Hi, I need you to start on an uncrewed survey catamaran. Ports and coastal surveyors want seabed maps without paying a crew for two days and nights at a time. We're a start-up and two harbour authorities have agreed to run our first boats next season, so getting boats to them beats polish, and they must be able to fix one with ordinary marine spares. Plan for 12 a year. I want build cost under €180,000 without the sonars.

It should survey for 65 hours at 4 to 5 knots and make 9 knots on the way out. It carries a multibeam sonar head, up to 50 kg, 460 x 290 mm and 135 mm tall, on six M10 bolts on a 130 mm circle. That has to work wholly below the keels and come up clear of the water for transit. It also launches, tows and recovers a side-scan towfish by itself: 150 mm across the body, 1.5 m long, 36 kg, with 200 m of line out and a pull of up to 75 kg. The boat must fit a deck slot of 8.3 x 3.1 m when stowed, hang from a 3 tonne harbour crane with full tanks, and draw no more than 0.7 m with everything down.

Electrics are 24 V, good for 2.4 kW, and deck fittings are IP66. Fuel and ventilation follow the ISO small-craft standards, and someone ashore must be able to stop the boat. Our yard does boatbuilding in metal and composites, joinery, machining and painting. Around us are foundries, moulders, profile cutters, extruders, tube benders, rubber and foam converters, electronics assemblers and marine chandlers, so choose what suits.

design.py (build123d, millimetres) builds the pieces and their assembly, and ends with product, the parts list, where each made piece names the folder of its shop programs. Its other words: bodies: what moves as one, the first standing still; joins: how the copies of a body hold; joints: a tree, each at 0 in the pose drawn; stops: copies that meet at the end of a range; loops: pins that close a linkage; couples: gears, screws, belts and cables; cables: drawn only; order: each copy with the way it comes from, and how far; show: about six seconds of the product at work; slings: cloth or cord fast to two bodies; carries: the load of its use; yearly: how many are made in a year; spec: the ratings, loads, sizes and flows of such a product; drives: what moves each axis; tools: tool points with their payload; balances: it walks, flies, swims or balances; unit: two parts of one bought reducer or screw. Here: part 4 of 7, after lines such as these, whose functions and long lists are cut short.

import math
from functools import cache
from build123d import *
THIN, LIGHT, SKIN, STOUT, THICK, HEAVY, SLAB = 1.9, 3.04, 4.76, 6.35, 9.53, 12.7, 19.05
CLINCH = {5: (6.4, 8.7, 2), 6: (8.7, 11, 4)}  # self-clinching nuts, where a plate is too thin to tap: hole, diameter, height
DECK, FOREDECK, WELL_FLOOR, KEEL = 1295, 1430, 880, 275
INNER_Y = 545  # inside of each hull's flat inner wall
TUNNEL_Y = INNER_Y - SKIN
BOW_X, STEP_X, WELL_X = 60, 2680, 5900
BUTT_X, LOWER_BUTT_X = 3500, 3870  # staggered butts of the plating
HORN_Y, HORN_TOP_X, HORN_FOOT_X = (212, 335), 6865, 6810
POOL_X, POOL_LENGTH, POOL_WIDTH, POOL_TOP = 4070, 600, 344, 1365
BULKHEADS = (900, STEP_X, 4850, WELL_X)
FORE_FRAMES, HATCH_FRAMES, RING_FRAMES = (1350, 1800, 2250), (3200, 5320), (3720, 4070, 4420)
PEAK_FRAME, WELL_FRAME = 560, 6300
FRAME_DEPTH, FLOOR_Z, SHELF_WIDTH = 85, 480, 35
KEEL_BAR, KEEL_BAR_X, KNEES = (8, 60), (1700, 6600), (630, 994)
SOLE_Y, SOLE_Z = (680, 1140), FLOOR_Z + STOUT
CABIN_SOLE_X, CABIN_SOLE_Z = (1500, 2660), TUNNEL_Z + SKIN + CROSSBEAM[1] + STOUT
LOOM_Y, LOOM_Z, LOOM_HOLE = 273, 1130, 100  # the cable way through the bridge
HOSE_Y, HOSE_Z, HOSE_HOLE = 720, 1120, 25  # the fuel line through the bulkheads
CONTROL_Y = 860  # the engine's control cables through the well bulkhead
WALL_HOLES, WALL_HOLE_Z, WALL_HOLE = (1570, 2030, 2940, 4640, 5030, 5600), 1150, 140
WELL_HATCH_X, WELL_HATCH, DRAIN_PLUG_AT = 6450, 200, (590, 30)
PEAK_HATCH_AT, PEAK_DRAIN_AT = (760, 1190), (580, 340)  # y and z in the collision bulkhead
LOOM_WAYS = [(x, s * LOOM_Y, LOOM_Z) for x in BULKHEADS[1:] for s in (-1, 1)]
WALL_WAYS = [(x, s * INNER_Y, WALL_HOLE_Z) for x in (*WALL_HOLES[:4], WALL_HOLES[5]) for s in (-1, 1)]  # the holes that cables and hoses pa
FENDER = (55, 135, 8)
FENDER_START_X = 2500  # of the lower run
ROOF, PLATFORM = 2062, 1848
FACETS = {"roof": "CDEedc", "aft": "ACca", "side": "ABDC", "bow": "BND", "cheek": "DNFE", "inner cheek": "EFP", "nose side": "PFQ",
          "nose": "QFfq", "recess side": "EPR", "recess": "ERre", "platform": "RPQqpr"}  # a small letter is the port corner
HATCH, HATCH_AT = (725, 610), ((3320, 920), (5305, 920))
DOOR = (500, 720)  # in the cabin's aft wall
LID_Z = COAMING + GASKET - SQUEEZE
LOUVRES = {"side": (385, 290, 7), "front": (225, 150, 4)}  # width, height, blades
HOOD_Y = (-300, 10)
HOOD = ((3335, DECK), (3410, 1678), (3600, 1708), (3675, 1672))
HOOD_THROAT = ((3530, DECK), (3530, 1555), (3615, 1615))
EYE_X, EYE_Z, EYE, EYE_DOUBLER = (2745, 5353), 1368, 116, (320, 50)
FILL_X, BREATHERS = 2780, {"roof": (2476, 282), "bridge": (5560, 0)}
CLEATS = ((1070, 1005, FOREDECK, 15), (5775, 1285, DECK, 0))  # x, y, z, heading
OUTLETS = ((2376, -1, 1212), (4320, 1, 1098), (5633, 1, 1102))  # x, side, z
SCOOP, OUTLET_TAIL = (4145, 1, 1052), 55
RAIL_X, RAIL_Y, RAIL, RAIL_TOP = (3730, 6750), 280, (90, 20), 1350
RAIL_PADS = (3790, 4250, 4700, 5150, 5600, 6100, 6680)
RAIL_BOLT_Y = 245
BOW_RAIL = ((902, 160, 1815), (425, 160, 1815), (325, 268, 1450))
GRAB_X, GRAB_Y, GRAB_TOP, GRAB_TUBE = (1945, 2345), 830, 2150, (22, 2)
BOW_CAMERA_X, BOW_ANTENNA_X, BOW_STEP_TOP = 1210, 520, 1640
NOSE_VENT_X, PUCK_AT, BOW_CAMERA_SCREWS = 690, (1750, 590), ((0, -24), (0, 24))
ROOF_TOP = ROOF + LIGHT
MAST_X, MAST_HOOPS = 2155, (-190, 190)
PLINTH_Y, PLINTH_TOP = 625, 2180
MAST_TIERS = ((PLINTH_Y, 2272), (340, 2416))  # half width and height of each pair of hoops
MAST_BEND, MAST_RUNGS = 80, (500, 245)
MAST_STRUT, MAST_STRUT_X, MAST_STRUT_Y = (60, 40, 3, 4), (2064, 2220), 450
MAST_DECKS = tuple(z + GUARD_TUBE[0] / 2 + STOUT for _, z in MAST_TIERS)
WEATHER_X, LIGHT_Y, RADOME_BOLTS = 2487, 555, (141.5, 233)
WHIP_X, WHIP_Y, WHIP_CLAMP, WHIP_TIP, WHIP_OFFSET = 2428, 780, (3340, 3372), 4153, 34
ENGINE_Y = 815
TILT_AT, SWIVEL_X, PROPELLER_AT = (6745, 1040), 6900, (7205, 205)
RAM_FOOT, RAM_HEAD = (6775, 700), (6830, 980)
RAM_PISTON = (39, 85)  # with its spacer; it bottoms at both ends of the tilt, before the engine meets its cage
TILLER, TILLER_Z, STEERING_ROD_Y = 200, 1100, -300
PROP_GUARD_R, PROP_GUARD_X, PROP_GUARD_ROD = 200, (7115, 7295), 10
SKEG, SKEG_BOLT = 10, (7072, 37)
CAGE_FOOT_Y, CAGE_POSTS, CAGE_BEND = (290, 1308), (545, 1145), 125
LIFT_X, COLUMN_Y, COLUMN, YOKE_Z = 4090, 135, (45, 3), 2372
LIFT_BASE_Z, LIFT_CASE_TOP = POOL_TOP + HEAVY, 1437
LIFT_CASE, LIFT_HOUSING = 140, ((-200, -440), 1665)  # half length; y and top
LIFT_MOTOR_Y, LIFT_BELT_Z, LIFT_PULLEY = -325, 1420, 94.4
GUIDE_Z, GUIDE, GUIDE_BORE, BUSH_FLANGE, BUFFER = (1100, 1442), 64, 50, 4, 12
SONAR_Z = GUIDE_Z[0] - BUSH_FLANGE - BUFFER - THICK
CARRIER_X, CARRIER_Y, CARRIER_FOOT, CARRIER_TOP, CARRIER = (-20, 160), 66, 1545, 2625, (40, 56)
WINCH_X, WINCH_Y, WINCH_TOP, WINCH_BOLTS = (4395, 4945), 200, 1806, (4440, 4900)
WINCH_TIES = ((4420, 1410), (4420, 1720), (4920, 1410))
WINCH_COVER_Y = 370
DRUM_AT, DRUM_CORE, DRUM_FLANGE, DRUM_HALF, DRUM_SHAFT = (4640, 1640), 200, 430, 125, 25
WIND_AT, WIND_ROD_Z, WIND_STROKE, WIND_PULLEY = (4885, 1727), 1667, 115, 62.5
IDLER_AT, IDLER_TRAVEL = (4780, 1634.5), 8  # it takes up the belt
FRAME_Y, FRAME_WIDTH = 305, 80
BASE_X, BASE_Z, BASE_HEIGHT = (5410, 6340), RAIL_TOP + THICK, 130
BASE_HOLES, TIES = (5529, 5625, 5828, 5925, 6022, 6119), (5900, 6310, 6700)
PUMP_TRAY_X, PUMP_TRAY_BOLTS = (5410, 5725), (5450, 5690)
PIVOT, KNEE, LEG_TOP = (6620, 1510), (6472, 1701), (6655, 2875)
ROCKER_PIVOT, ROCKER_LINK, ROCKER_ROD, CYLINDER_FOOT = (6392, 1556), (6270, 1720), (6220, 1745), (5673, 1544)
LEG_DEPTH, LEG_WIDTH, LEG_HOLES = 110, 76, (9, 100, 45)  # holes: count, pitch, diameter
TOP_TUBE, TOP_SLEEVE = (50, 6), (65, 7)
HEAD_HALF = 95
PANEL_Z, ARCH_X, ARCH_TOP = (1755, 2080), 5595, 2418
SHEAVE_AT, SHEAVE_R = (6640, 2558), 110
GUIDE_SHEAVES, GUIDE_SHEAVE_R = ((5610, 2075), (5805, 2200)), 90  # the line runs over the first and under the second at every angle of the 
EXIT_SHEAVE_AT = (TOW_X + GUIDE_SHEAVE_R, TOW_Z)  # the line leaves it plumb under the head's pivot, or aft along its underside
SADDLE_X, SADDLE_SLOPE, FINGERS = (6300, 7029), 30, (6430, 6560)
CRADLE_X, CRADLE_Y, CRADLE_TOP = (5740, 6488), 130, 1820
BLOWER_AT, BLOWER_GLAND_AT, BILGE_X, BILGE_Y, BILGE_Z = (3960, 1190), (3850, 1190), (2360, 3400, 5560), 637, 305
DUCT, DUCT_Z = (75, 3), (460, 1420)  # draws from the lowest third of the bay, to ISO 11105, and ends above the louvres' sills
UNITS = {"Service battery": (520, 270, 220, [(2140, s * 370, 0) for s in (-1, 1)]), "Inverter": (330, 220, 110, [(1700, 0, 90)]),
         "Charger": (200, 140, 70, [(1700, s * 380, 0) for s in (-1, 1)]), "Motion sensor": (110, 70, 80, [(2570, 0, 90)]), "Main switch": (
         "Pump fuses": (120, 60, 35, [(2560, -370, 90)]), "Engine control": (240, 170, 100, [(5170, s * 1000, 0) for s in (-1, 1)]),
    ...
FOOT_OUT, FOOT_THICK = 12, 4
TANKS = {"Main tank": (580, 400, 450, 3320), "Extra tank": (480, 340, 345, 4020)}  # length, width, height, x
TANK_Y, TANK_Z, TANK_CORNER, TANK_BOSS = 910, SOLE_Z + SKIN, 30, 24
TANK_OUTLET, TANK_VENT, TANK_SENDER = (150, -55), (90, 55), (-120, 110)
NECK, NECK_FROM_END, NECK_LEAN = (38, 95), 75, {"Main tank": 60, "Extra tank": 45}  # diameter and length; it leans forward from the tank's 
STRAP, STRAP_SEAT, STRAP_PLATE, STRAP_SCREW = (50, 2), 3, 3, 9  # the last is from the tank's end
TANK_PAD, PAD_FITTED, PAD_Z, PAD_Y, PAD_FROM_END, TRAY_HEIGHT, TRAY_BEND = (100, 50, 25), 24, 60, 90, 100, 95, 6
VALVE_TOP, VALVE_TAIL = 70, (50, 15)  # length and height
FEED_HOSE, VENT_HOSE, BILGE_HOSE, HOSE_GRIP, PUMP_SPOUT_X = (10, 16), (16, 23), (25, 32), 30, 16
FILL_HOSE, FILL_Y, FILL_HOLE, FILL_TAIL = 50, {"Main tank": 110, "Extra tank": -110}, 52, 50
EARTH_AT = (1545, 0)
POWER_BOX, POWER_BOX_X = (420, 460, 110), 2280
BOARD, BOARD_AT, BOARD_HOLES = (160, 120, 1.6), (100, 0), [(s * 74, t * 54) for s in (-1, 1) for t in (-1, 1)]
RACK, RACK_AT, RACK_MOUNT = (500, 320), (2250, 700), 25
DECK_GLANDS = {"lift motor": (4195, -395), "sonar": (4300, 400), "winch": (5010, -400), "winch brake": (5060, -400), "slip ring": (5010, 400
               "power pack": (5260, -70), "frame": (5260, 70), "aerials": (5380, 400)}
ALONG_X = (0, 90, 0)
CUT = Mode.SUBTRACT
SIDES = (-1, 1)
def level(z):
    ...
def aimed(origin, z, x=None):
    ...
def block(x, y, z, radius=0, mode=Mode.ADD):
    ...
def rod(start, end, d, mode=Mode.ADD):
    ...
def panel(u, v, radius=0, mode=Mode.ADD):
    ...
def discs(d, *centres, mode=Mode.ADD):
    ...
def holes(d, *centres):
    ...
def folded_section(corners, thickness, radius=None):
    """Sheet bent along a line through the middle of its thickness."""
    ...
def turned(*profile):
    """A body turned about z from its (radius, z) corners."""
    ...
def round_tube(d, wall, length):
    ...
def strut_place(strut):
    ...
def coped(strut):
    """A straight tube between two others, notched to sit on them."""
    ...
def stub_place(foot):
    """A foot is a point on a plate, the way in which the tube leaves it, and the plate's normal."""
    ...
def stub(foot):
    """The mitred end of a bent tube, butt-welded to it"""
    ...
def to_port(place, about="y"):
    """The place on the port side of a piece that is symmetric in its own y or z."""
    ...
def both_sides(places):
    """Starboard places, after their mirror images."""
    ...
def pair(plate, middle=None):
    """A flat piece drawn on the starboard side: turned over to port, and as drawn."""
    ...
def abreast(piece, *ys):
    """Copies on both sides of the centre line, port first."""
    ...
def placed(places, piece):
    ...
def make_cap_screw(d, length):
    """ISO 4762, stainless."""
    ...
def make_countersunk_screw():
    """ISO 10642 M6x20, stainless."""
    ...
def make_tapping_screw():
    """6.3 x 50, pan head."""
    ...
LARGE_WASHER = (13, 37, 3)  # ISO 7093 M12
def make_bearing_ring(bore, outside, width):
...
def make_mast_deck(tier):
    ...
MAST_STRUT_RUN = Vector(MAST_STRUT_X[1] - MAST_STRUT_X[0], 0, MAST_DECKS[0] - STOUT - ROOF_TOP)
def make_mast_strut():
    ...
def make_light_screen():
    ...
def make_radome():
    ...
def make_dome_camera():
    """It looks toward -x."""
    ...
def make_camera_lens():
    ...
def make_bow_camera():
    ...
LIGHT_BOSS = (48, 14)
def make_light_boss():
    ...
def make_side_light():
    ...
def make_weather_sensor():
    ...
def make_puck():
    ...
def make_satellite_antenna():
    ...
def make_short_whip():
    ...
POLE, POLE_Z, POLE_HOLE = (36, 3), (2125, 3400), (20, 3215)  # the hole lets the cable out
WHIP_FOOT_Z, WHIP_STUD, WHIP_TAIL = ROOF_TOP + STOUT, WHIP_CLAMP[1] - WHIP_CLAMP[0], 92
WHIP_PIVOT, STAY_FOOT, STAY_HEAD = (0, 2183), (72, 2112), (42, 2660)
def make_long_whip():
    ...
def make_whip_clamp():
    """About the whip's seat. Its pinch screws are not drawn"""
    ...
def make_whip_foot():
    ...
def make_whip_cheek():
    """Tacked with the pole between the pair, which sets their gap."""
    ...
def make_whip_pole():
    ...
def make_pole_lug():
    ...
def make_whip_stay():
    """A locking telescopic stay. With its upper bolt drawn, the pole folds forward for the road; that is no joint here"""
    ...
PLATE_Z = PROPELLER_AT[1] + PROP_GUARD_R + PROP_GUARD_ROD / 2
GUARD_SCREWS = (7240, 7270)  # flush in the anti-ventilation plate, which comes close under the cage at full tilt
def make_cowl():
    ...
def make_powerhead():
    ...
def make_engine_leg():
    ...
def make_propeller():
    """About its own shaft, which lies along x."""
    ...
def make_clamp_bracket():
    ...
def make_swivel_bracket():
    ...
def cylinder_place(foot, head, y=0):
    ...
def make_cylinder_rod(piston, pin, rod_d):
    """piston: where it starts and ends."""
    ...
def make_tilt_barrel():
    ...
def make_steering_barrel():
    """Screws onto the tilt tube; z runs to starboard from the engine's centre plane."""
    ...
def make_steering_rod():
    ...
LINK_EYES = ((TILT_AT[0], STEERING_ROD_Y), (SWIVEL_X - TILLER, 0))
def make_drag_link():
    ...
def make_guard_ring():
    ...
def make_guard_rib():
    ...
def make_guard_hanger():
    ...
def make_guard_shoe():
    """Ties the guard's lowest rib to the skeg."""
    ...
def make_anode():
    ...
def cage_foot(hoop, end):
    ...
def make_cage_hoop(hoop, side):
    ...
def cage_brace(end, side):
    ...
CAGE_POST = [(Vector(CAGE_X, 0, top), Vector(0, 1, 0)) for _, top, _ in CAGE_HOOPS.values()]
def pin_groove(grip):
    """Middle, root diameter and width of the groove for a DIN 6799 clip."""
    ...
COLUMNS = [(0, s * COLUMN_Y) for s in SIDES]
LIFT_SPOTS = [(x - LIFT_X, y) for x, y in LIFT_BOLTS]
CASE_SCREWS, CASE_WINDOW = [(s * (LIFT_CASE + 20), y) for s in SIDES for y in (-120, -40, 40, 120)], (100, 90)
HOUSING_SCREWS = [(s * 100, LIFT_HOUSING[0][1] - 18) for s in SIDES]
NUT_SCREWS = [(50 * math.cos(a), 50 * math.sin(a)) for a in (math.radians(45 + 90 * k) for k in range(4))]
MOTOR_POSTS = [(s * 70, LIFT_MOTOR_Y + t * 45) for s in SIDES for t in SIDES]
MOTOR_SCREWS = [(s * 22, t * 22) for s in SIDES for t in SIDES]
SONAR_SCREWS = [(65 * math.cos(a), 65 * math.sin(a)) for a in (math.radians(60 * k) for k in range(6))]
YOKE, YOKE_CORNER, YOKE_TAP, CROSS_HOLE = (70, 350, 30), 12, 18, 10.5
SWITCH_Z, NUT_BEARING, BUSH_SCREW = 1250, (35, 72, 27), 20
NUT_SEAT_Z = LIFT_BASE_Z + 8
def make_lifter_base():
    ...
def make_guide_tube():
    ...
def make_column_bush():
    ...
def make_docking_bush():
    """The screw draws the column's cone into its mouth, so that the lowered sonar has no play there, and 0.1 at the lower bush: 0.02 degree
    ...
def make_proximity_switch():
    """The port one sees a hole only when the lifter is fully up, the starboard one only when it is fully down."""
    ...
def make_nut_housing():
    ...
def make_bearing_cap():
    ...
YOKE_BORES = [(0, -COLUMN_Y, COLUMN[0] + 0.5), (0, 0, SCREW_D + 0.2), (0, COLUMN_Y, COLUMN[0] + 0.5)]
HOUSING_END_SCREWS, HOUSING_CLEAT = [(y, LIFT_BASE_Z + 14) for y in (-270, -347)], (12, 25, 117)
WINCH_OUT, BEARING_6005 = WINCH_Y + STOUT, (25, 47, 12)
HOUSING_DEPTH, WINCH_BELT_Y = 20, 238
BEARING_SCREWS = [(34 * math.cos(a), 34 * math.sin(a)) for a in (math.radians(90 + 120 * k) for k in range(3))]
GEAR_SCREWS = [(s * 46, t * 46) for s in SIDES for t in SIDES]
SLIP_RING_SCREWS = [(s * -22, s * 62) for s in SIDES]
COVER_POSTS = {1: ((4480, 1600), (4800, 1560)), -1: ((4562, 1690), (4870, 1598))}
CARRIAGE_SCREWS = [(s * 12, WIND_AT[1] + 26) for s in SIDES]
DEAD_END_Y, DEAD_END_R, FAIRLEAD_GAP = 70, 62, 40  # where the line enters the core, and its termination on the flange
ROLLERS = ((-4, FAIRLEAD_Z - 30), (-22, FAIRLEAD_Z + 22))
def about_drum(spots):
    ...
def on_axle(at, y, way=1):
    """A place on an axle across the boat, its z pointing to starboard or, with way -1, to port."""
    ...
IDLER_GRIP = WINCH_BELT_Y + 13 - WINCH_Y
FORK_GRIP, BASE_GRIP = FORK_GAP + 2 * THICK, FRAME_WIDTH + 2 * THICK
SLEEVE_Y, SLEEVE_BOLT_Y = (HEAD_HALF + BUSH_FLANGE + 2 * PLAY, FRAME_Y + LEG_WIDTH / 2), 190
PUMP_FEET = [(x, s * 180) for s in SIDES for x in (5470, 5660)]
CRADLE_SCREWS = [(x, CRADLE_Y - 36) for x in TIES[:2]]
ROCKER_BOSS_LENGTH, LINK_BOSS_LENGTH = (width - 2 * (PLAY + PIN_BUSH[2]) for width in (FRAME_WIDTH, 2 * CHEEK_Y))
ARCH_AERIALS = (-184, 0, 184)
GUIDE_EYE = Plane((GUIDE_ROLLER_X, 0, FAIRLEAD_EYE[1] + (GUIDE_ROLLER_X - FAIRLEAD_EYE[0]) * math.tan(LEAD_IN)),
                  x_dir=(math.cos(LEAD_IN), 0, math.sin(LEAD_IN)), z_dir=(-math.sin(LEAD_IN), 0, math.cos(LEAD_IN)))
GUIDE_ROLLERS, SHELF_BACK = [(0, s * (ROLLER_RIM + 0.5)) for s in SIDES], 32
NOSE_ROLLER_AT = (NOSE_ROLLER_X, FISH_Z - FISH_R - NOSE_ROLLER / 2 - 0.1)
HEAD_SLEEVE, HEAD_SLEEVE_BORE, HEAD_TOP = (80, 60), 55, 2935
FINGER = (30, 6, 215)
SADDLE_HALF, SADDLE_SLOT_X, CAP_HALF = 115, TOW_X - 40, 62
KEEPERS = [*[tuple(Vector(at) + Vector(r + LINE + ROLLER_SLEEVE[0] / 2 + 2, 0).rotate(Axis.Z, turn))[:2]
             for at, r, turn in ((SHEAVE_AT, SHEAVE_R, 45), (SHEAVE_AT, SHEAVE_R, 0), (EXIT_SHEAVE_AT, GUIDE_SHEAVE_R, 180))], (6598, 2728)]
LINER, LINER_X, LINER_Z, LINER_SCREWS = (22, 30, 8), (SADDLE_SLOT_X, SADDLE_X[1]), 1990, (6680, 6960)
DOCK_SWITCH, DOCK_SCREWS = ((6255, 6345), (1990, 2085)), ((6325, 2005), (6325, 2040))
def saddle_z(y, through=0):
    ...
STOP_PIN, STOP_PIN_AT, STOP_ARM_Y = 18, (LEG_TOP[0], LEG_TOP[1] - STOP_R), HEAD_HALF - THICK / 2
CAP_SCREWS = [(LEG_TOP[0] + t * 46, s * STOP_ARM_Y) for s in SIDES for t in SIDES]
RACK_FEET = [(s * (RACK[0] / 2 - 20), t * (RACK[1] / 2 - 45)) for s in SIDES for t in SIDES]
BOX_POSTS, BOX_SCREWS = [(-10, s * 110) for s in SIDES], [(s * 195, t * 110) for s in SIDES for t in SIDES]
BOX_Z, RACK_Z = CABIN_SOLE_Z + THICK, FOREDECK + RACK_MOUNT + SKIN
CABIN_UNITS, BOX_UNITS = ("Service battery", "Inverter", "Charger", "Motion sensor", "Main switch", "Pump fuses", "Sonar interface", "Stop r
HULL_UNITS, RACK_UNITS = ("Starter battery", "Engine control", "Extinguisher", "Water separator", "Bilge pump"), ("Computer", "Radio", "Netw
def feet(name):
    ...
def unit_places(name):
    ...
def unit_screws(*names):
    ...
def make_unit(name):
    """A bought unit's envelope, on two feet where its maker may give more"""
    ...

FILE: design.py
def units(name):
    return placed(unit_places(name), make_unit(name))


def strap_screws(name):
    return [(TANKS[name][3] + s * (TANKS[name][0] / 2 + STRAP_SCREW), TANK_Y) for s in SIDES]


def make_hull_sole(bay):
    fore, aft = BULKHEADS[bay] + SKIN, BULKHEADS[bay + 1]
    screws = [*strap_screws("Main tank"), *strap_screws("Extra tank"), *[(v.X, v.Y) for name in HULL_UNITS[:-1] for v in feet(name)]]
    with BuildPart() as sole:
        with BuildSketch(level(FLOOR_Z)):
            panel((fore, aft), SOLE_Y)
            holes(6, *[(x, y) for x, y in screws if fore < x < aft and y > 0])
        extrude(amount=STOUT)
    return sole.part


def make_cabin_sole():
    with BuildPart() as sole:
        with BuildSketch(level(CABIN_SOLE_Z)):
            panel(CABIN_SOLE_X, (-TUNNEL_Y, TUNNEL_Y))
            holes(6, *[v for name in CABIN_UNITS for v in feet(name)], *[(POWER_BOX_X + x, y) for x, y in BOX_SCREWS], EARTH_AT)
        extrude(amount=-STOUT)
    return sole.part


def make_pump_bracket():
    with BuildPart() as bracket:
        with BuildSketch():
            panel((-70, 70), (INNER_Y - BILGE_Y, 45))
            holes(6, *[(s * (UNITS["Bilge pump"][0] / 2 + FOOT_OUT), 0) for s in SIDES])
        extrude(amount=-STOUT)
    return bracket.part


def tank_places(*names):
    return [Pos(TANKS[name][3], s * TANK_Y, TANK_Z) for name in names for s in SIDES]


def tank_neck(name):
    """The root of its filler neck, and the way in which that points."""
    length, _, height, _ = TANKS[name]
    return Vector(NECK_FROM_END - length / 2, FILL_Y[name], height), Vector(0, 0, 1).rotate(Axis.Y, -NECK_LEAN[name])

def make_tank(name):
    """All its openings are in its top, to ISO 21487; a dip tube draws from its floor."""
    length, width, height, _ = TANKS[name]
    root, way = tank_neck(name)
    with BuildPart() as tank:
        block((-length / 2, length / 2), (-width / 2, width / 2), (0, height), TANK_CORNER)
        rod((*TANK_SENDER, height), (*TANK_SENDER, height + 30), 70)
        rod(root - way * 40, root + way * NECK[1], NECK[0])
        rod((*TANK_VENT, height), (*TANK_VENT, height + HOSE_GRIP + 5), VENT_HOSE[0])
        rod((*TANK_OUTLET, height), (*TANK_OUTLET, height + TANK_BOSS), 30)
        block((8 - length / 2, length / 2 - 8), (5 - width / 2, width / 2 - 5), (5, height - 8), TANK_CORNER - 5, CUT)
        rod((*TANK_OUTLET, 12), (*TANK_OUTLET, height), 12)
        rod(root - way * 50, root + way * NECK[1], NECK[0] - 8, CUT)
        rod((*TANK_VENT, height - 10), (*TANK_VENT, height + 50), VENT_HOSE[0] - 4, CUT)
        rod((*TANK_OUTLET, 12), (*TANK_OUTLET, height + TANK_BOSS), 8, CUT)
        rod((*TANK_OUTLET, height + TANK_BOSS - 14), (*TANK_OUTLET, height + TANK_BOSS), 14, CUT)
        with BuildSketch(Plane.XZ):  # the strap's seat
            panel((-length, length), (0, 2 * height))
            panel((STRAP_SEAT - length / 2, length / 2 - STRAP_SEAT), (-TANK_CORNER, height - STRAP_SEAT), TANK_CORNER - STRAP_SEAT, CUT)
        extrude(amount=STRAP[0] / 2 + 5, both=True, mode=CUT)
    return tank.part


def make_tank_valve():
    """Screws into the tank's outlet, so that no hose can siphon while it is shut. Its seat and plunger are not drawn"""
    tail, up = VALVE_TAIL
    with BuildPart() as valve:
        add(turned((0, -12), (7, -12), (7, 0), (15, 0), (15, 28), (18, 30), (18, VALVE_TOP), (0, VALVE_TOP)))
        rod((0, 0, up), (-tail, 0, up), FEED_HOSE[0])
        rod((0, 0, up), (-tail, 0, up), 6, CUT)
        rod((0, 0, -12), (0, 0, up + 5), 7, CUT)
    return valve.part


def make_tank_strap(name):
    """Its buckle takes it up, and it gives as the tank swells. Buckle and anchor plates are drawn in one with the webbing"""
    x, top = TANKS[name][0] / 2 - STRAP_SEAT, TANKS[name][2] - STRAP_SEAT
    width, thick = STRAP
    with BuildPart() as strap:
        with BuildSketch(Plane.XZ):
            folded_section([(s * (x + thick / 2), z) for s in SIDES for z in (0, top + thick / 2)[::-s]], thick, TANK_CORNER - STRAP_SEAT)
        extrude(amount=width / 2, both=True)
        block((-35, 35), (-width / 2 - 4, width / 2 + 4), (top, top + 16), 3)
        for s in SIDES:
            block((s * x, s * (x + STRAP_SEAT + STRAP_SCREW + 8)), (-width / 2, width / 2), (0, STRAP_PLATE))
        with Locations(*[(u - TANKS[name][3], 0) for u, _ in strap_screws(name)]):
            Cylinder(3.3, 20, mode=CUT)
    return strap.part


def make_tank_tray(name):
    """Chocks the tank on all four sides, through pads that leave it room to swell by 3 %. Its corners are open, and drain."""
    x, y = (v / 2 + PAD_FITTED + SKIN / 2 for v in TANKS[name][:2])
    floor, top, back = -SKIN / 2, TRAY_HEIGHT - SKIN, TRAY_BEND + SKIN / 2 + 0.5
    with BuildPart() as tray:
        for plane, half_span, half_length in ((Plane.XZ, x, y), (Plane.YZ, y, x)):
            with BuildSketch(plane):
                folded_section([(-half_span, top), (-half_span, floor), (half_span, floor), (half_span, top)], SKIN, TRAY_BEND)
            extrude(amount=half_length - back, both=True)
        with Locations(*[(u - TANKS[name][3], 0) for u, _ in strap_screws(name)]):
            Cylinder(3.3, 20, mode=CUT)
    return tray.part


def make_tank_pad():
    with BuildPart() as pad:
        with BuildSketch():
            RectangleRounded(*TANK_PAD[:2], 5)
        extrude(amount=TANK_PAD[2])
    return pad.part


def pad_places(name):
    """Two on each wall of each tray, z toward the tank."""
    x, y = (v / 2 + PAD_FITTED for v in TANKS[name][:2])
    ends = [aimed((s * x, t * PAD_Y, PAD_Z), (-s, 0, 0), (0, 1, 0)) for s in SIDES for t in SIDES]
    sides = [aimed((s * (TANKS[name][0] / 2 - PAD_FROM_END), t * y, PAD_Z), (0, -t, 0), (1, 0, 0)) for s in SIDES for t in SIDES]
    return within(tank_places(name), *ends, *sides)


def make_rack():
    y, z = RACK[1] / 2 - SKIN / 2, -SKIN / 2
    with BuildPart() as rack:
        with BuildSketch(Plane.YZ):
            folded_section([(-y, 35), (-y, z), (y, z), (y, 35)], SKIN)
        extrude(amount=RACK[0] / 2, both=True)
        with BuildSketch():
            discs(6.6, *RACK_FEET)
            discs(CLINCH[6][0], *feet("Computer"), *feet("Radio"))
        extrude(amount=-SKIN, mode=CUT)
    return rack.part


def make_rubber_mount():
    return turned((0, -10), (3, -10), (3, 0), (15, 0), (15, RACK_MOUNT), (3, RACK_MOUNT), (3, RACK_MOUNT - 9), (0, RACK_MOUNT - 9))


def make_box_chassis():
    with BuildPart() as chassis:
        with BuildSketch():
            RectangleRounded(*POWER_BOX[:2], 6)
            holes(6.6, *BOX_SCREWS)
            holes(6, *[v for name in BOX_UNITS for v in feet(name)])
            holes(3, *[(BOARD_AT[0] + x, BOARD_AT[1] + y) for x, y in BOARD_HOLES])
        extrude(amount=-THICK)
    return chassis.part


def make_box_cover():
    x, y = (v / 2 - THIN / 2 for v in POWER_BOX[:2])
    top, back = POWER_BOX[2] + THIN / 2, 2 + THIN / 2 + 0.5
    with BuildPart() as cover:
        with BuildSketch(Plane.XZ):
            folded_section([(-x, 0), (-x, top), (x, top), (x, 0)], THIN, 2)
        extrude(amount=y - back, both=True)
        with BuildSketch(Plane.YZ):
            folded_section([(-y, 0), (-y, top), (y, top), (y, 0)], THIN, 2)
        extrude(amount=x - back, both=True)
        with Locations(*[(u, v, top) for u, v in BOX_POSTS]):
            Cylinder(3.3, 10, mode=CUT)
        for s in SIDES:  # cable ways
            block((s * (x - 5), s * (x + 5)), (-200, 200), (0, 96), mode=CUT)
    return cover.part


def make_control_board():
    with BuildPart() as board:
        with BuildSketch():
            Rectangle(*BOARD[:2])
            holes(3.2, *BOARD_HOLES)
        extrude(amount=BOARD[2])
    return board.part


def make_board_spacer():
    return round_tube(6, 1.4, 8)


def make_stop_button():
    return turned((0, -55), (10, -55), (10, -13), (11, -13), (11, 0), (15, 0), (15, 11), (9, 11), (9, 20), (20, 20), (20, 33), (14, 39), (0, 39))


def make_button_nut():
    return round_tube(30, 4, 6)


# ---------------------------------------------------------------- where the copies go; port side first

DOWNWARD = Rot(180, 0, 0)
LIFTER, BOX = Pos(LIFT_X, 0, 0), Pos(POWER_BOX_X, 0, BOX_Z)
ENGINES = [Pos(0, s * ENGINE_Y, 0) for s in SIDES]
WHIPS = [Pos(WHIP_X, s * WHIP_Y, 0) for s in SIDES]
RACKS = [Pos(RACK_AT[0], s * RACK_AT[1], RACK_Z) for s in SIDES]
GLAND_PLATES = [on_axle(HORN_GLAND, s * (HORN_Y[1] + GLAND_GAP), s) for s in SIDES]
LIFT_PULLEYS = [LIFTER * Pos(0, y, LIFT_BELT_Z) for y in (0, LIFT_MOTOR_Y)]
WINCH_PULLEYS = [on_axle(at, WINCH_BELT_Y) for at in (DRUM_AT, WIND_AT)]
LIFT_MOTOR = LIFTER * Pos(0, LIFT_MOTOR_Y, LIFT_CASE_TOP + STOUT)
WINCH_MOTOR = on_axle(DRUM_AT, -WINCH_OUT, -1)
RAM_LENGTH, CYLINDER_LENGTH = math.dist(RAM_FOOT, RAM_HEAD), math.dist(CYLINDER_FOOT, ROCKER_ROD)
WHIP_GRIP, FAIRLEAD_GRIP = POLE[0] + 2 * STOUT, FAIRLEAD_GAP + 2 * SKIN


def each(bases, spots, z=0):
    """A pattern of (x, y) spots on each base."""
    return [base * Pos(x, y, z) for base in bases for x, y in [tuple(spot)[:2] for spot in spots]]


def within(bases, *places):
    return [base * place for base in bases for place in places]


def outward(y, *axles):
    """Places on axles across the boat at both sides, each z pointing outboard."""
    return [on_axle(at, s * y, s) for s in SIDES for at in axles]


def inward(y, *axles):
    return [on_axle(at, s * y, -s) for s in SIDES for at in axles]


def forks(piece, half):
    """Two copies astride each side of the stern frame."""
    return abreast(piece, FRAME_Y - half, FRAME_Y + half)


def ends_of(at, length):
    """The two ends of a boss on each side of the stern frame."""
    return [on_axle(at, s * FRAME_Y + t * length / 2, t) for s in SIDES for t in SIDES]


def clips_of(pins, grip):
    return [pin * Pos(0, 0, pin_groove(grip)[0] - 0.65) for pin in pins]


def set_screw_of(pulley, bore):
    return pulley * aimed((bore / 2 + 8, 0, -16), (1, 0, 0))


def beneath(places, depth):
    """Places on the far face of a plate, pointing away from it."""
    return within(places, Pos(0, 0, -depth) * DOWNWARD)


def stubs(foot):
    return placed([to_port(stub_place(foot)), stub_place(foot)], stub(foot))


def screws(d, length, places):
    return placed(places, make_cap_screw(d, length))


def lengthwise(x, y, z, across=(0, 1, 0)):
    """The place of a section that runs aft from x."""
    return aimed((x, y, z), (1, 0, 0), across)


def on_peak(spot):
    """On the aft face of each collision bulkhead."""
    return [lengthwise(BULKHEADS[0] + SKIN, s * spot[0], spot[1]) for s in SIDES]


def facet(name):
    return pair(make_facet(name))


def bolts():
    """Through bolts by their grip."""
    return {"whip": [(place, WHIP_GRIP) for place in within(WHIPS, *[on_axle(at, WHIP_GRIP / 2) for at in (WHIP_PIVOT, STAY_FOOT)])],
            "stay": [(place, 22) for place in within(WHIPS, on_axle(STAY_HEAD, 11))],
            "yoke": [(aimed((LIFT_X + YOKE[0] / 2, y, YOKE_Z + YOKE[2] / 2), (1, 0, 0)), YOKE[0]) for _, y, _ in YOKE_BORES],
            "fairlead": [(on_axle((WIND_AT[0] + x, z), FAIRLEAD_GRIP / 2), FAIRLEAD_GRIP) for x, z in ROLLERS],
            "skeg": [(place, SKEG + STOUT) for place in within(ENGINES, on_axle(SKEG_BOLT, SKEG / 2 + STOUT))],
            "idler": [(on_axle(IDLER_AT, WINCH_Y + IDLER_GRIP), IDLER_GRIP)],
            "guide": [(place, FORK_GRIP) for place in each([GUIDE_EYE.location], GUIDE_ROLLERS, FORK_GRIP / 2)],
            "keeper": [(on_axle(at, LEG_WIDTH / 2), LEG_WIDTH) for at in KEEPERS],
            "sleeve": [(aimed((LEG_TOP[0] + TOP_SLEEVE[0] / 2, s * SLEEVE_BOLT_Y, LEG_TOP[1]), (1, 0, 0)), TOP_SLEEVE[0]) for s in SIDES]}


def bolt_seats(name):
    return [place for place, _ in bolts()[name]]


def nut_seats(name):
    return [place * Pos(0, 0, -grip) * DOWNWARD for place, grip in bolts()[name]]


FORK_PINS = outward(FRAME_Y + FORK_GRIP / 2, CYLINDER_FOOT, ROCKER_ROD, ROCKER_LINK) + [on_axle(at, FORK_GRIP / 2) for at in GUIDE_SHEAVES]
LEG_PINS = outward(FRAME_Y + LEG_WIDTH / 2, KNEE) + [on_axle(at, LEG_WIDTH / 2) for at in (SHEAVE_AT, EXIT_SHEAVE_AT)]
ROCKER_PINS = outward(FRAME_Y + BASE_GRIP / 2, ROCKER_PIVOT)
GUARD_RIBS = [Pos(0, 0, PROPELLER_AT[1]) * Rot(turn, 0, 0) * lengthwise(PROP_GUARD_X[0] + PROP_GUARD_ROD / 2, 0, PROP_GUARD_R) for turn in (90, 180, 270)]
FINGER_PLACES = [aimed((x, s * (SADDLE_HALF + FINGER[1] / 2 + SKIN / 2 * math.sin(math.radians(SADDLE_SLOPE))), saddle_z(SADDLE_HALF, 1) + 10), (0, 0, -1), (1, 0, 0)) for s in SIDES for x in FINGERS]
LOUVRE_SEATS = [place for name in LOUVRES for place in each(louvre_places(name), louvre_screws(name))]
ARCH_PLACES = [Pos(ARCH_X, y, ARCH_TOP) for y in ARCH_AERIALS]
BASE_BEAMS = [lengthwise(BASE_X[0], s * FRAME_Y, BASE_Z + BASE_HEIGHT / 2) for s in SIDES]
BOARD_PLACE = BOX * Pos(*BOARD_AT, 8)
ENGINE_BOLTS = each(within(ENGINES, transom().location), MOUNT_BOLTS)  # on the transom's inner face
WHIP_SEATS = within(WHIPS, Pos(-WHIP_OFFSET, 0, WHIP_CLAMP[1]))
TRANSITS = [lengthwise(*way) for way in LOOM_WAYS[:4]]
HOUSING_ENDS = [aimed((LIFT_X + s * (LIFT_CASE + THIN), y, z), (s, 0, 0)) for s in SIDES for y, z in HOUSING_END_SCREWS]

# A standard part with several uses is one piece of the list: the seats of its copies, by use
COMMON = {
    "Screw M5x12": {
        "Mast camera screw": within(each(camera_places(), CAMERA_SCREWS, -STOUT), DOWNWARD),
        "Bow camera screw": within(each([Pos(BOW_CAMERA_X, 0, PLATFORM)], BOW_CAMERA_SCREWS), DOWNWARD),
        "Carrier foot screw": [aimed((LIFT_X + CARRIER_X[1] - CARRIER[0] / 2 - SKIN, CARRIER_Y + s * 20, CARRIER_FOOT + 25), (-1, 0, 0)) for s in SIDES],
        "Housing end screw": HOUSING_ENDS,
        "Head cap screw": each([Pos()], CAP_SCREWS, HEAD_TOP)},
    "Screw M6x10": {
        "Slip ring screw": [on_axle(at, WINCH_OUT + 4) for at in about_drum(SLIP_RING_SCREWS)],
        "Hull unit screw": unit_screws(*HULL_UNITS),
        "Blower screw": unit_screws("Blower"),
        "Cabin unit screw": unit_screws(*CABIN_UNITS),
        "Power unit screw": unit_screws(*BOX_UNITS)},
    "Screw M6x12": {
        "Belt case screw": each([LIFTER], CASE_SCREWS, LIFT_BASE_Z + LIGHT),
        "Motor housing screw": each([LIFTER], HOUSING_SCREWS, LIFT_BASE_Z + THIN),
        "Winch cover screw": [on_axle(at, s * WINCH_COVER_Y, s) for s in SIDES for at in COVER_POSTS[s]],
        "Rack screw": each(RACKS, RACK_FEET),
        "Power box screw": each([BOX], BOX_POSTS, POWER_BOX[2] + THIN)},
    "Screw M6x16": {
        "Strap screw": [Pos(x, s * y, TANK_Z + STRAP_PLATE) for s in SIDES for name in TANKS for x, y in strap_screws(name)],
        "Lift motor screw": within(each([LIFT_MOTOR], MOTOR_SCREWS, -STOUT), DOWNWARD),
        "Fairlead screw": outward(FAIRLEAD_GRIP / 2, *[(WIND_AT[0] + x, z) for x, z in CARRIAGE_SCREWS]),
        "Rack unit screw": unit_screws(*RACK_UNITS),
        "Power chassis screw": each([BOX], BOX_SCREWS)},
    "Screw M6x20": {
        "Gland plate screw": each(GLAND_PLATES, GLAND_PLATE_SCREWS, STOUT),
        "Nut housing screw": each([LIFTER], NUT_SCREWS, NUT_SEAT_Z + SKIN),
        "Motor plate screw": each([LIFTER], MOTOR_POSTS, LIFT_CASE_TOP + STOUT),
        "Bearing housing screw": outward(WINCH_OUT, *about_drum(BEARING_SCREWS)),
        "Liner screw": outward(LEG_WIDTH / 2, *[(x, LINER_Z) for x in LINER_SCREWS]),
        "Dock switch screw": outward(LEG_WIDTH / 2, *DOCK_SCREWS)},
    "Screw M8x16": {
        "Power pack screw": each([Pos()], PUMP_FEET, BASE_Z + 6),
        "Cradle screw": [Pos(x, s * y, BASE_Z + SKIN) for s in SIDES for x, y in CRADLE_SCREWS]},
    "Screw M8x20": {
        "Radar screw": within(each([Pos(MAST_X, 0, MAST_DECKS[1])], RADOME_SPOTS, -STOUT), DOWNWARD),
        "Winch motor screw": [on_axle(at, -WINCH_Y) for at in about_drum(GEAR_SCREWS)]},
    "Bolt M10x25": {
        "Sonar screw": each([LIFTER], SONAR_SCREWS, SONAR_Z + THICK),
        "Winch bolt": [Pos(x, s * RAIL_BOLT_Y, RAIL_TOP + STOUT) for s in SIDES for x in WINCH_BOLTS],
        "Tie rod screw": outward(WINCH_OUT, *WINCH_TIES, (WIND_AT[0], WIND_ROD_Z)),
        "Frame bolt": [Pos(x, s * RAIL_BOLT_Y, BASE_Z) for s in SIDES for x in (*PUMP_TRAY_BOLTS, *TIES)],
        "Pin cap screw": inward(FRAME_Y - BASE_GRIP / 2 - SKIN, PIVOT),
        "Nose axle screw": outward(CRADLE_Y + SKIN, NOSE_ROLLER_AT)},
    "Bolt M10x65": {"Whip bolt": bolt_seats("whip"), "Fairlead bolt": bolt_seats("fairlead"), "Idler bolt": bolt_seats("idler")},
    "Bolt M10x90": {"Yoke bolt": bolt_seats("yoke"), "Keeper bolt": bolt_seats("keeper")},
    "Lock nut M10": {f"{use.title()} nut": nut_seats(use) for use in bolts()},
    "Lock nut M12": {
        "Engine nut": beneath(ENGINE_BOLTS, LARGE_WASHER[2]),
        "Stop pin nut": inward(HEAD_HALF - THICK, STOP_PIN_AT)},
    "Clinch nut M6": {
        "Gland plate nut": beneath(each(GLAND_PLATES, GLAND_PLATE_SCREWS), GLAND_GAP + SKIN),
        "Puck nut": [Pos(PUCK_AT[0], s * PUCK_AT[1], ROOF) * DOWNWARD for s in SIDES],
        "Mount nut": beneath(each(RACKS, RACK_FEET, FOREDECK - RACK_Z), SKIN),
        "Rack nut": beneath(unit_screws(*RACK_UNITS), FOOT_THICK + SKIN)},
    "Pin clip": {
        "Drag link clip": each(ENGINES, LINK_EYES, TILLER_Z + THICK + 0.325),
        "Fork pin clip": clips_of(FORK_PINS, FORK_GRIP),
        "Leg pin clip": clips_of(LEG_PINS, LEG_WIDTH),
        "Rocker pin clip": clips_of(ROCKER_PINS, BASE_GRIP)},
    "Linkage bush": {
        "Rocker bush": ends_of(ROCKER_PIVOT, ROCKER_BOSS_LENGTH),
        "Link bush": ends_of(KNEE, LINK_BOSS_LENGTH),
        "Link eye bush": outward(FRAME_Y + SLAB / 2, ROCKER_LINK)},
}


def seats(name):
    return [place for places in COMMON[name].values() for place in places]


if __name__ == "__main__":
    assembly = Compound(children=[
        *pair(make_fore_inner_wall()),  # Fore inner wall
        *pair(make_aft_inner_wall()),  # Aft inner wall
        make_tunnel_bow(),  # Tunnel bow-1
        make_tunnel_roof(),  # Tunnel roof-1
        *placed(beam_places(), make_crossbeam()),  # Crossbeam
        make_bridge_web(BULKHEADS[0]),  # Bow web-1
        make_bridge_web(STEP_X),  # Step web-1
        *placed([Pos(x - WELL_X, 0, 0) for x in BULKHEADS[2:]], make_bridge_web(WELL_X)),  # Aft web
        *placed([Pos(POOL_X, 0, 0) * Rot(0, 0, turn) for turn in (180, 0)], make_pool_trunk()),  # Pool trunk
        make_pool_flange(),  # Pool flange-1
        *placed([lengthwise(KEEL_BAR_X[0], s * (TUNNEL_Y - KEEL_BAR[0] / 2), KEEL) for s in SIDES], make_keel_bar()),  # Keel bar
        *placed(stringer_places(0), make_stringer(0)),  # Fore stringer
        *placed(stringer_places(1), make_stringer(1)),  # Mid stringer
        *placed(stringer_places(2), make_stringer(2)),  # Aft stringer
        *pair(make_frame(PEAK_FRAME)),  # Peak frame
        *pair(make_frame(BULKHEADS[0])),  # Collision bulkhead
        *pair(make_frame(FORE_FRAMES[0])),  # First frame
        *pair(make_frame(FORE_FRAMES[1])),  # Second frame
        *pair(make_frame(FORE_FRAMES[2])),  # Third frame
        *pair(make_frame(STEP_X)),  # Step bulkhead
        *pair(make_frame(HATCH_FRAMES[0])),  # Fore hatch frame
        *[Pos(x - RING_FRAMES[1], 0, 0) * frame for frame in pair(make_frame(RING_FRAMES[1])) for x in RING_FRAMES],  # Ring frame
        *pair(make_frame(BULKHEADS[2])),  # Tank bulkhead
        *pair(make_frame(WELL_X)),  # Well bulkhead
        *pair(make_frame(HATCH_FRAMES[1])),  # Aft hatch frame
        *pair(make_frame(WELL_FRAME)),  # Well frame
        *pair(make_hull_sole(1)),  # Mid sole
        *pair(make_hull_sole(2)),  # Aft sole
        make_cabin_sole(),  # Cabin sole-1
        *placed([place * Rot(0, 0, 180 * (place.position.Y < 0)) for place in unit_places("Bilge pump")], make_pump_bracket()),  # Pump bracket
        *pair(make_knuckle_shelf((0, LOWER_BUTT_X))),  # Fore shelf
        *pair(make_knuckle_shelf((LOWER_BUTT_X, 7000))),  # Aft shelf
        make_fore_lower_side(-1),  # Port fore lower side-1
        make_fore_lower_side(1),  # Starboard fore lower side-1
        *pair(make_aft_lower_side()),  # Aft lower side
        make_fore_bottom(-1),  # Port fore bottom-1
        make_fore_bottom(1),  # Starboard fore bottom-1
        *pair(make_aft_bottom()),  # Aft bottom
        make_fore_topside(-1),  # Port fore topside-1
        make_fore_topside(1),  # Starboard fore topside-1
        make_aft_topside(-1),  # Port aft topside-1
        make_aft_topside(1),  # Starboard aft topside-1
        *placed(both_sides(map(chain_place, EYE_X)), make_chain_plate()),  # Chain plate
        *pair(make_transom_knee(KNEES[0])),  # Inner transom knee
        *pair(make_transom_knee(KNEES[1])),  # Outer transom knee
        *pair(make_transom()),  # Transom
        *placed(ENGINES, make_transom_pad()),  # Transom pad
        *placed(within(ENGINES, transom(THICK).location * Pos(0, 200) * Rot(0, 0, 90)), make_anode()),  # Anode
        *placed([*[transom(THICK).location * Pos(s * DRAIN_PLUG_AT[0], DRAIN_PLUG_AT[1]) for s in SIDES], *on_peak(PEAK_DRAIN_AT)], make_drain_plug()),  # Drain plug
        *placed(on_peak(PEAK_HATCH_AT), make_well_hatch()),  # Peak hatch
        *pair(make_well_floor()),  # Well floor
        *placed(within(ENGINES, Pos(WELL_HATCH_X, 0, WELL_FLOOR)), make_well_hatch()),  # Well hatch
        *pair(make_horn_wall(True)),  # Outer horn wall
        *pair(make_horn_wall(False)),  # Inner horn wall
        *abreast(make_horn_cap(), sum(HORN_Y) / 2),  # Horn cap
        *pair(make_quarter_cap()),  # Quarter cap
        *pair(make_foredeck()),  # Foredeck
        *pair(make_side_deck()),  # Side deck
        make_bridge_deck(),  # Bridge deck-1
        make_bridge_deck(aft=True),  # Aft bridge deck-1
        make_fore_fender_bar(-1),  # Port fore fender bar-1
        make_fore_fender_bar(1),  # Starboard fore fender bar-1
        make_bow_fender_bar(),  # Bow fender bar-1
        *pair(make_aft_fender_bar("side")),  # Side fender bar
        *pair(make_aft_fender_bar("quarter")),  # Quarter fender bar
        *pair(make_ledge("fore")),  # Fore fender ledge
        make_ledge("bow"),  # Bow fender ledge-1
        *pair(make_ledge("side")),  # Side fender ledge
        *pair(make_ledge("quarter")),  # Quarter fender ledge
        make_fore_fender(-1),  # Port fore fender-1
        make_fore_fender(1),  # Starboard fore fender-1
        aimed((BOW_FENDER_X, 0, FOREDECK - FENDER[1] / 2), (0, 1, 0), (1, 0, 0)) * make_straight_fender("bow"),  # Bow fender-1
        *placed([lengthwise(FENDER_START_X, s * FENDER_Y, DECK - FENDER[1] / 2, (0, 0, 1)) for s in SIDES], make_straight_fender("side")),  # Side fender
        *abreast(aimed(quarter(-FENDER[1] / 2).origin, quarter().x_dir, quarter().z_dir) * make_straight_fender("quarter"), FENDER_Y),  # Quarter fender
        *placed(fender_screw_places(), make_tapping_screw()),  # Fender screw

        make_facet("roof"),  # Cabin roof-1
        make_facet("aft"),  # Cabin aft wall-1
        *facet("side"),  # Cabin side
        *facet("bow"),  # Cabin bow
        *facet("cheek"),  # Cabin cheek
        *facet("inner cheek"),  # Cabin inner cheek
        *facet("nose side"),  # Cabin nose side
        make_facet("nose"),  # Cabin nose-1
        *facet("recess side"),  # Cabin recess side
        make_facet("recess"),  # Cabin recess-1
        make_facet("platform"),  # Cabin platform-1
        *placed(HATCH_PLACES, make_coaming(HATCH)),  # Hatch coaming
        *placed(HATCH_PLACES, make_gasket(HATCH)),  # Hatch gasket
        *placed(HATCH_PLACES, make_lid(HATCH)),  # Hatch lid
        door_place() * make_coaming(DOOR),  # Door coaming-1
        door_place() * make_gasket(DOOR),  # Door gasket-1
        door_place() * make_lid(DOOR),  # Door-1
        *placed(dog_places(), make_dog_post()),  # Dog post
        *placed(within(dog_places(), Pos(0, 0, LID_Z + STOUT)), make_dog_lever()),  # Dog lever
        *abreast(make_vent_wrap(), VENT_MIDDLE),  # Vent box
        *pair(make_vent_side(True)),  # Inner vent side
        *pair(make_vent_side(False)),  # Outer vent side
        *abreast(Pos(BLOWER_AT[0], 0, DUCT_Z[0]) * make_duct(), BLOWER_AT[1]),  # Blower duct
        *abreast(Pos(BLOWER_AT[0], 0, DUCT_Z[1]) * make_duct_flange(), BLOWER_AT[1]),  # Duct flange
        *abreast(Pos(BLOWER_GLAND_AT[0], 0, DECK) * make_gland(20), BLOWER_GLAND_AT[1]),  # Blower gland
        *placed([Pos(*BREATHERS["roof"], ROOF_TOP), Pos(*BREATHERS["bridge"], DECK)], make_breather()),  # Breather
        nose_vent_place() * make_nose_vent(),  # Nose vent-1
        *placed([Pos(FILL_X, s * TANK_Y + y, DECK) for s in SIDES for y in FILL_Y.values()], make_deck_fill()),  # Deck fill
        *placed(gooseneck_places(), make_gooseneck()),  # Tank vent

        *placed(within(gooseneck_places(), aimed(GOOSENECK_LINE[-1], GOOSENECK_WAY)), make_flame_screen()),  # Flame screen
        *placed(louvre_places("side"), make_louvre("side")),  # Side louvre
        *placed(louvre_places("front"), make_louvre("front")),  # Front louvre
        *screws(5, 8, within(LOUVRE_SEATS, Pos(0, 0, THIN))),  # Louvre screw
        *placed(beneath(LOUVRE_SEATS, LIGHT), make_clinch_nut(5)),  # Louvre nut
        *placed([Pos(0, HOOD_Y[0] - HOOD_Y[1] + LIGHT, 0), Pos()], make_hood_side()),  # Hood side
        make_hood_wrap(HOOD, 1),  # Hood back-1
        make_hood_wrap(HOOD_THROAT, -1),  # Hood throat-1
        make_hood_grille(),  # Hood grille-1
        *placed(both_sides(map(eye_place, EYE_X)), make_lifting_eye()),  # Lifting eye
        *pair(make_eye_doubler()),  # Eye doubler
        *placed([Pos(x, s * y, z) * Rot(0, 0, s * heading) for s in SIDES for x, y, z, heading in CLEATS], make_cleat()),  # Cleat
        *placed(map(outlet_place, OUTLETS), make_skin_fitting("Skin fitting")),  # Skin fitting
        outlet_place(SCOOP) * make_skin_fitting("Scoop"),  # Scoop-1
        bow_plate_place() * make_tow_doubler(),  # Tow doubler-1
        *placed([bow_plate_place() * Pos(x, 0, 0) for x in TOW_LUGS], make_tow_lug()),  # Tow lug
        bow_plate_place() * Pos(-180, 0, 38) * Rot(*ALONG_X) * make_tow_bar(),  # Tow bar-1
        *placed([aimed((x, s * RAIL_Y - RAIL_PAD[2] / 2, DECK + RAIL_PAD[1] / 2), (0, 1, 0), (1, 0, 0)) for s in SIDES for x in RAIL_PADS], make_rail_pad()),  # Rail pad
        *placed([Pos(0, s * RAIL_Y, RAIL_TOP - RAIL[1] / 2) * Rot(180 * (s < 0), 0, 0) for s in SIDES], make_deck_rail()),  # Deck rail
        *stubs(bow_rail_feet()[0]),  # Bow rail aft foot
        *stubs(bow_rail_feet()[1]),  # Bow rail fore foot
        *pair(make_bow_rail(), aimed(BOW_RAIL[1], bow_rail_feet()[0][1].cross(bow_rail_feet()[1][1]))),  # Bow rail
        strut_place(bow_rung()) * coped(bow_rung()),  # Bow rung-1
        *placed([to_port(rail_eye_place(), "z"), rail_eye_place()], make_rail_eye()),  # Rail eye
        *abreast(make_grab_rail(), GRAB_Y),  # Grab rail
        *placed([Pos(x, s * GRAB_Y, ROOF_TOP) for s in SIDES for x in GRAB_X], make_grab_pad()),  # Grab rail pad
        Pos(BOW_ANTENNA_X, 0, BOW_STEP_TOP) * make_bow_step(),  # Antenna step-1
        *placed(GLAND_PLATES, make_gland_plate()),  # Gland plate
        *placed(GLAND_PLATES, make_gland_gasket()),  # Gland gasket
        *placed(each(GLAND_PLATES, WELL_GLANDS.values(), STOUT), make_gland()),  # Well gland
        *placed(each([Pos()], DECK_GLANDS.values(), DECK), make_gland()),  # Deck gland
        *placed([lengthwise(x + SKIN, s * HOSE_Y, HOSE_Z) for s in SIDES for x in BULKHEADS[2:]], make_gland()),  # Hose gland
        *placed([lengthwise(WELL_X + SKIN, s * CONTROL_Y, HOSE_Z) for s in SIDES], make_gland()),  # Control gland
        TRANSITS[0] * make_transit(-1, aft=False),  # Port step transit-1
        TRANSITS[1] * make_transit(1, aft=False),  # Starboard step transit-1
        TRANSITS[2] * make_transit(-1, aft=True),  # Port aft transit-1
        TRANSITS[3] * make_transit(1, aft=True),  # Starboard aft transit-1
        *placed([lengthwise(x + SKIN, y, z) for x, y, z in LOOM_WAYS[4:]], make_grommet(LOOM_HOLE, SKIN, (LOOM_HOLE - 5, (0, 0)))),  # Loom grommet
        *placed([aimed(way, (0, way[1], 0)) for way in WALL_WAYS], make_grommet(WALL_HOLE, SKIN, (WALL_HOLE - 5, (0, 0)))),  # Wall grommet
        *placed(each([facet_plane(FACETS["aft"]).location], STOP_BUTTONS, LIGHT), make_stop_button()),  # Stop button
        *placed(each([facet_plane(FACETS["aft"]).location], STOP_BUTTONS, -6), make_button_nut()),  # Stop button nut

        *abreast(make_plinth(), PLINTH_Y),  # Plinth
        *placed([Pos(x, s * PLINTH_Y, 0) for s in SIDES for x in (PLINTH_X[0], PLINTH_X[1] - LIGHT)], make_plinth_end()),  # Plinth end
        *abreast(Pos(PLINTH_HOLE_X, 0, PLINTH_TOP) * make_grommet(PLINTH_HOLE, LIGHT, *PLINTH_WAYS), PLINTH_Y),  # Plinth grommet
        *placed([Pos(MAST_X + x, 0, 0) for x in MAST_HOOPS], make_mast_hoop(0)),  # Lower mast hoop
        *placed([Pos(MAST_X + x, 0, 0) for x in MAST_HOOPS], make_mast_hoop(1)),  # Upper mast hoop
        *placed([Pos(MAST_X, s * y, z) * strut_place(MAST_RUNG) for y, (_, z) in zip(MAST_RUNGS, MAST_TIERS) for s in SIDES], coped(MAST_RUNG)),  # Mast rung
        Pos(MAST_X, 0, 0) * make_mast_deck(0),  # Lower mast deck-1
        Pos(MAST_X, 0, 0) * make_mast_deck(1),  # Upper mast deck-1
        *placed([aimed((MAST_STRUT_X[0], s * MAST_STRUT_Y, ROOF_TOP), MAST_STRUT_RUN, Vector(0, 1, 0).cross(MAST_STRUT_RUN)) for s in SIDES], make_mast_strut()),  # Mast strut
        *placed([Pos(MAST_X + 10, s * (LIGHT_Y - 50), MAST_DECKS[0]) for s in SIDES], make_light_screen()),  # Light screen
        *abreast(Pos(MAST_X + 10, 0, MAST_DECKS[0]) * make_light_boss(), LIGHT_Y),  # Light boss
        Pos(MAST_X + 10, -LIGHT_Y, MAST_DECKS[0] + LIGHT_BOSS[1]) * make_side_light(),  # Red light-1
        Pos(MAST_X + 10, LIGHT_Y, MAST_DECKS[0] + LIGHT_BOSS[1]) * make_side_light(),  # Green light-1
        *placed(camera_places(), make_dome_camera()),  # Mast camera
        *placed(camera_places(), make_camera_lens()),  # Mast camera lens
        Pos(MAST_X, 0, MAST_DECKS[1]) * make_radome(),  # Radar-1
        Pos(WEATHER_X, 0, MAST_DECKS[1]) * make_weather_sensor(),  # Weather sensor-1
        Pos(BOW_CAMERA_X, 0, PLATFORM + LIGHT) * make_bow_camera(),  # Bow camera-1
        *abreast(Pos(PUCK_AT[0], 0, ROOF_TOP) * make_puck(), PUCK_AT[1]),  # Puck antenna
        *placed([Pos(BOW_ANTENNA_X, 0, BOW_STEP_TOP), Pos(ARCH_X, 0, ARCH_TOP)], make_satellite_antenna()),  # Satellite antenna
        *abreast(Pos(ARCH_X, 0, ARCH_TOP) * make_short_whip(), ARCH_AERIALS[2]),  # Short whip
        *placed(beneath([Pos(WEATHER_X, 0, MAST_DECKS[1]), *ARCH_PLACES], STOUT), make_thin_nut(18, 6)),  # Stud nut
        *placed(WHIPS, make_whip_foot()),  # Whip foot
        *placed(within(WHIPS, Pos(0, 0, WHIP_FOOT_Z)), make_gland(20)),  # Whip gland
        *placed(within(WHIPS, *[Pos(0, s * (WHIP_GRIP - STOUT) / 2, 0) for s in SIDES]), make_whip_cheek()),  # Whip cheek
        *placed(WHIPS, make_whip_pole()),  # Whip pole
        *placed(within(WHIPS, Pos(0, 0, POLE_Z[1])), make_tube_plug(*POLE)),  # Pole plug
        *placed(WHIPS, make_pole_lug()),  # Pole lug
        *placed(WHIPS, make_whip_stay()),  # Whip stay
        *placed(WHIP_SEATS, make_whip_clamp()),  # Whip clamp
        *placed(WHIP_SEATS, make_long_whip()),  # Long whip
        *screws(10, 40, bolt_seats("stay")),  # Stay bolt

        *placed(ENGINES, make_clamp_bracket()),  # Clamp bracket
        *screws(12, 65, within(ENGINE_BOLTS, Pos(0, 0, THICK + SLAB + 14))),  # Engine bolt
        *placed(beneath(ENGINE_BOLTS, 0), make_bearing_ring(*LARGE_WASHER)),  # Engine washer
        *placed(ENGINES, make_swivel_bracket()),  # Swivel bracket
        *placed(ENGINES, make_engine_leg()),  # Engine leg
        *placed(ENGINES, make_powerhead()),  # Powerhead
        *placed(ENGINES, make_cowl()),  # Cowl
        *placed(within(ENGINES, Pos(PROPELLER_AT[0], 0, PROPELLER_AT[1])), make_propeller()),  # Propeller
        *placed(within(ENGINES, cylinder_place(RAM_FOOT, RAM_HEAD)), make_tilt_barrel()),  # Tilt barrel
        *placed(within(ENGINES, cylinder_place(RAM_FOOT, RAM_HEAD)), make_cylinder_rod(RAM_PISTON, RAM_LENGTH, 18)),  # Tilt rod
        *placed(within(ENGINES, on_axle(TILT_AT, 0)), make_steering_barrel()),  # Steering barrel
        *placed(ENGINES, make_steering_rod()),  # Steering rod
        *placed(ENGINES, make_drag_link()),  # Drag link
        *placed(within(ENGINES, *[lengthwise(x, 0, PROPELLER_AT[1]) for x in PROP_GUARD_X]), make_guard_ring()),  # Guard ring
        *placed(within(ENGINES, *GUARD_RIBS), make_guard_rib()),  # Guard rib
        *placed(within(ENGINES, lengthwise(PROP_GUARD_X[0] + PROP_GUARD_ROD / 2, 0, PLATE_Z - 5)), make_guard_hanger()),  # Guard hanger
        *placed(each(ENGINES, [(x, 0) for x in GUARD_SCREWS], PLATE_Z + 10), make_countersunk_screw()),  # Guard screw
        *placed(ENGINES, make_guard_shoe()),  # Guard shoe
        *screws(10, 30, bolt_seats("skeg")),  # Skeg bolt
        *stubs(cage_foot("upper", "outer")),  # Upper outer cage foot
        *stubs(cage_foot("upper", "inner")),  # Upper inner cage foot
        *stubs(cage_foot("lower", "outer")),  # Lower outer cage foot
        *stubs(cage_foot("lower", "inner")),  # Lower inner cage foot
        make_cage_hoop("upper", -1),  # Port upper cage hoop-1
        make_cage_hoop("upper", 1),  # Starboard upper cage hoop-1
        make_cage_hoop("lower", -1),  # Port lower cage hoop-1
        make_cage_hoop("lower", 1),  # Starboard lower cage hoop-1
        *abreast(strut_place(CAGE_POST) * coped(CAGE_POST), *CAGE_POSTS),  # Cage post
        strut_place(cage_brace("outer", -1)) * coped(cage_brace("outer", -1)),  # Port outer cage brace-1
        strut_place(cage_brace("outer", 1)) * coped(cage_brace("outer", 1)),  # Starboard outer cage brace-1
        strut_place(cage_brace("inner", -1)) * coped(cage_brace("inner", -1)),  # Port inner cage brace-1
        strut_place(cage_brace("inner", 1)) * coped(cage_brace("inner", 1)),  # Starboard inner cage brace-1

        LIFTER * make_lifter_base(),  # Lifter base-1
        *screws(8, 25, each([LIFTER], LIFT_SPOTS, LIFT_BASE_Z + LIGHT)),  # Lifter bolt
        *placed(each([LIFTER], COLUMNS, GUIDE_Z[0]), make_guide_tube()),  # Guide tube
        *placed(each([LIFTER], COLUMNS, GUIDE_Z[1]), make_docking_bush()),  # Docking bush
        *placed(within(each([LIFTER], COLUMNS, GUIDE_Z[0]), DOWNWARD), make_column_bush()),  # Column bush
        *screws(4, 8, [lengthwise(LIFT_X + GUIDE / 2, y, z) for z in (GUIDE_Z[1] - BUSH_SCREW, GUIDE_Z[0] + BUSH_SCREW) for _, y in COLUMNS]),  # Bush screw
        *placed([lengthwise(LIFT_X + COLUMN[0] / 2 + 1.5, y, SWITCH_Z) for _, y in COLUMNS], make_proximity_switch()),  # Proximity switch
        *placed([lengthwise(LIFT_X + GUIDE / 2, y, SWITCH_Z) for _, y in COLUMNS], make_thin_nut(17, 4)),  # Switch lock nut
        LIFTER * Pos(0, 0, NUT_SEAT_Z) * make_nut_housing(),  # Nut housing-1
        LIFTER * Pos(0, 0, NUT_SEAT_Z) * make_bearing_cap(),  # Bearing cap-1
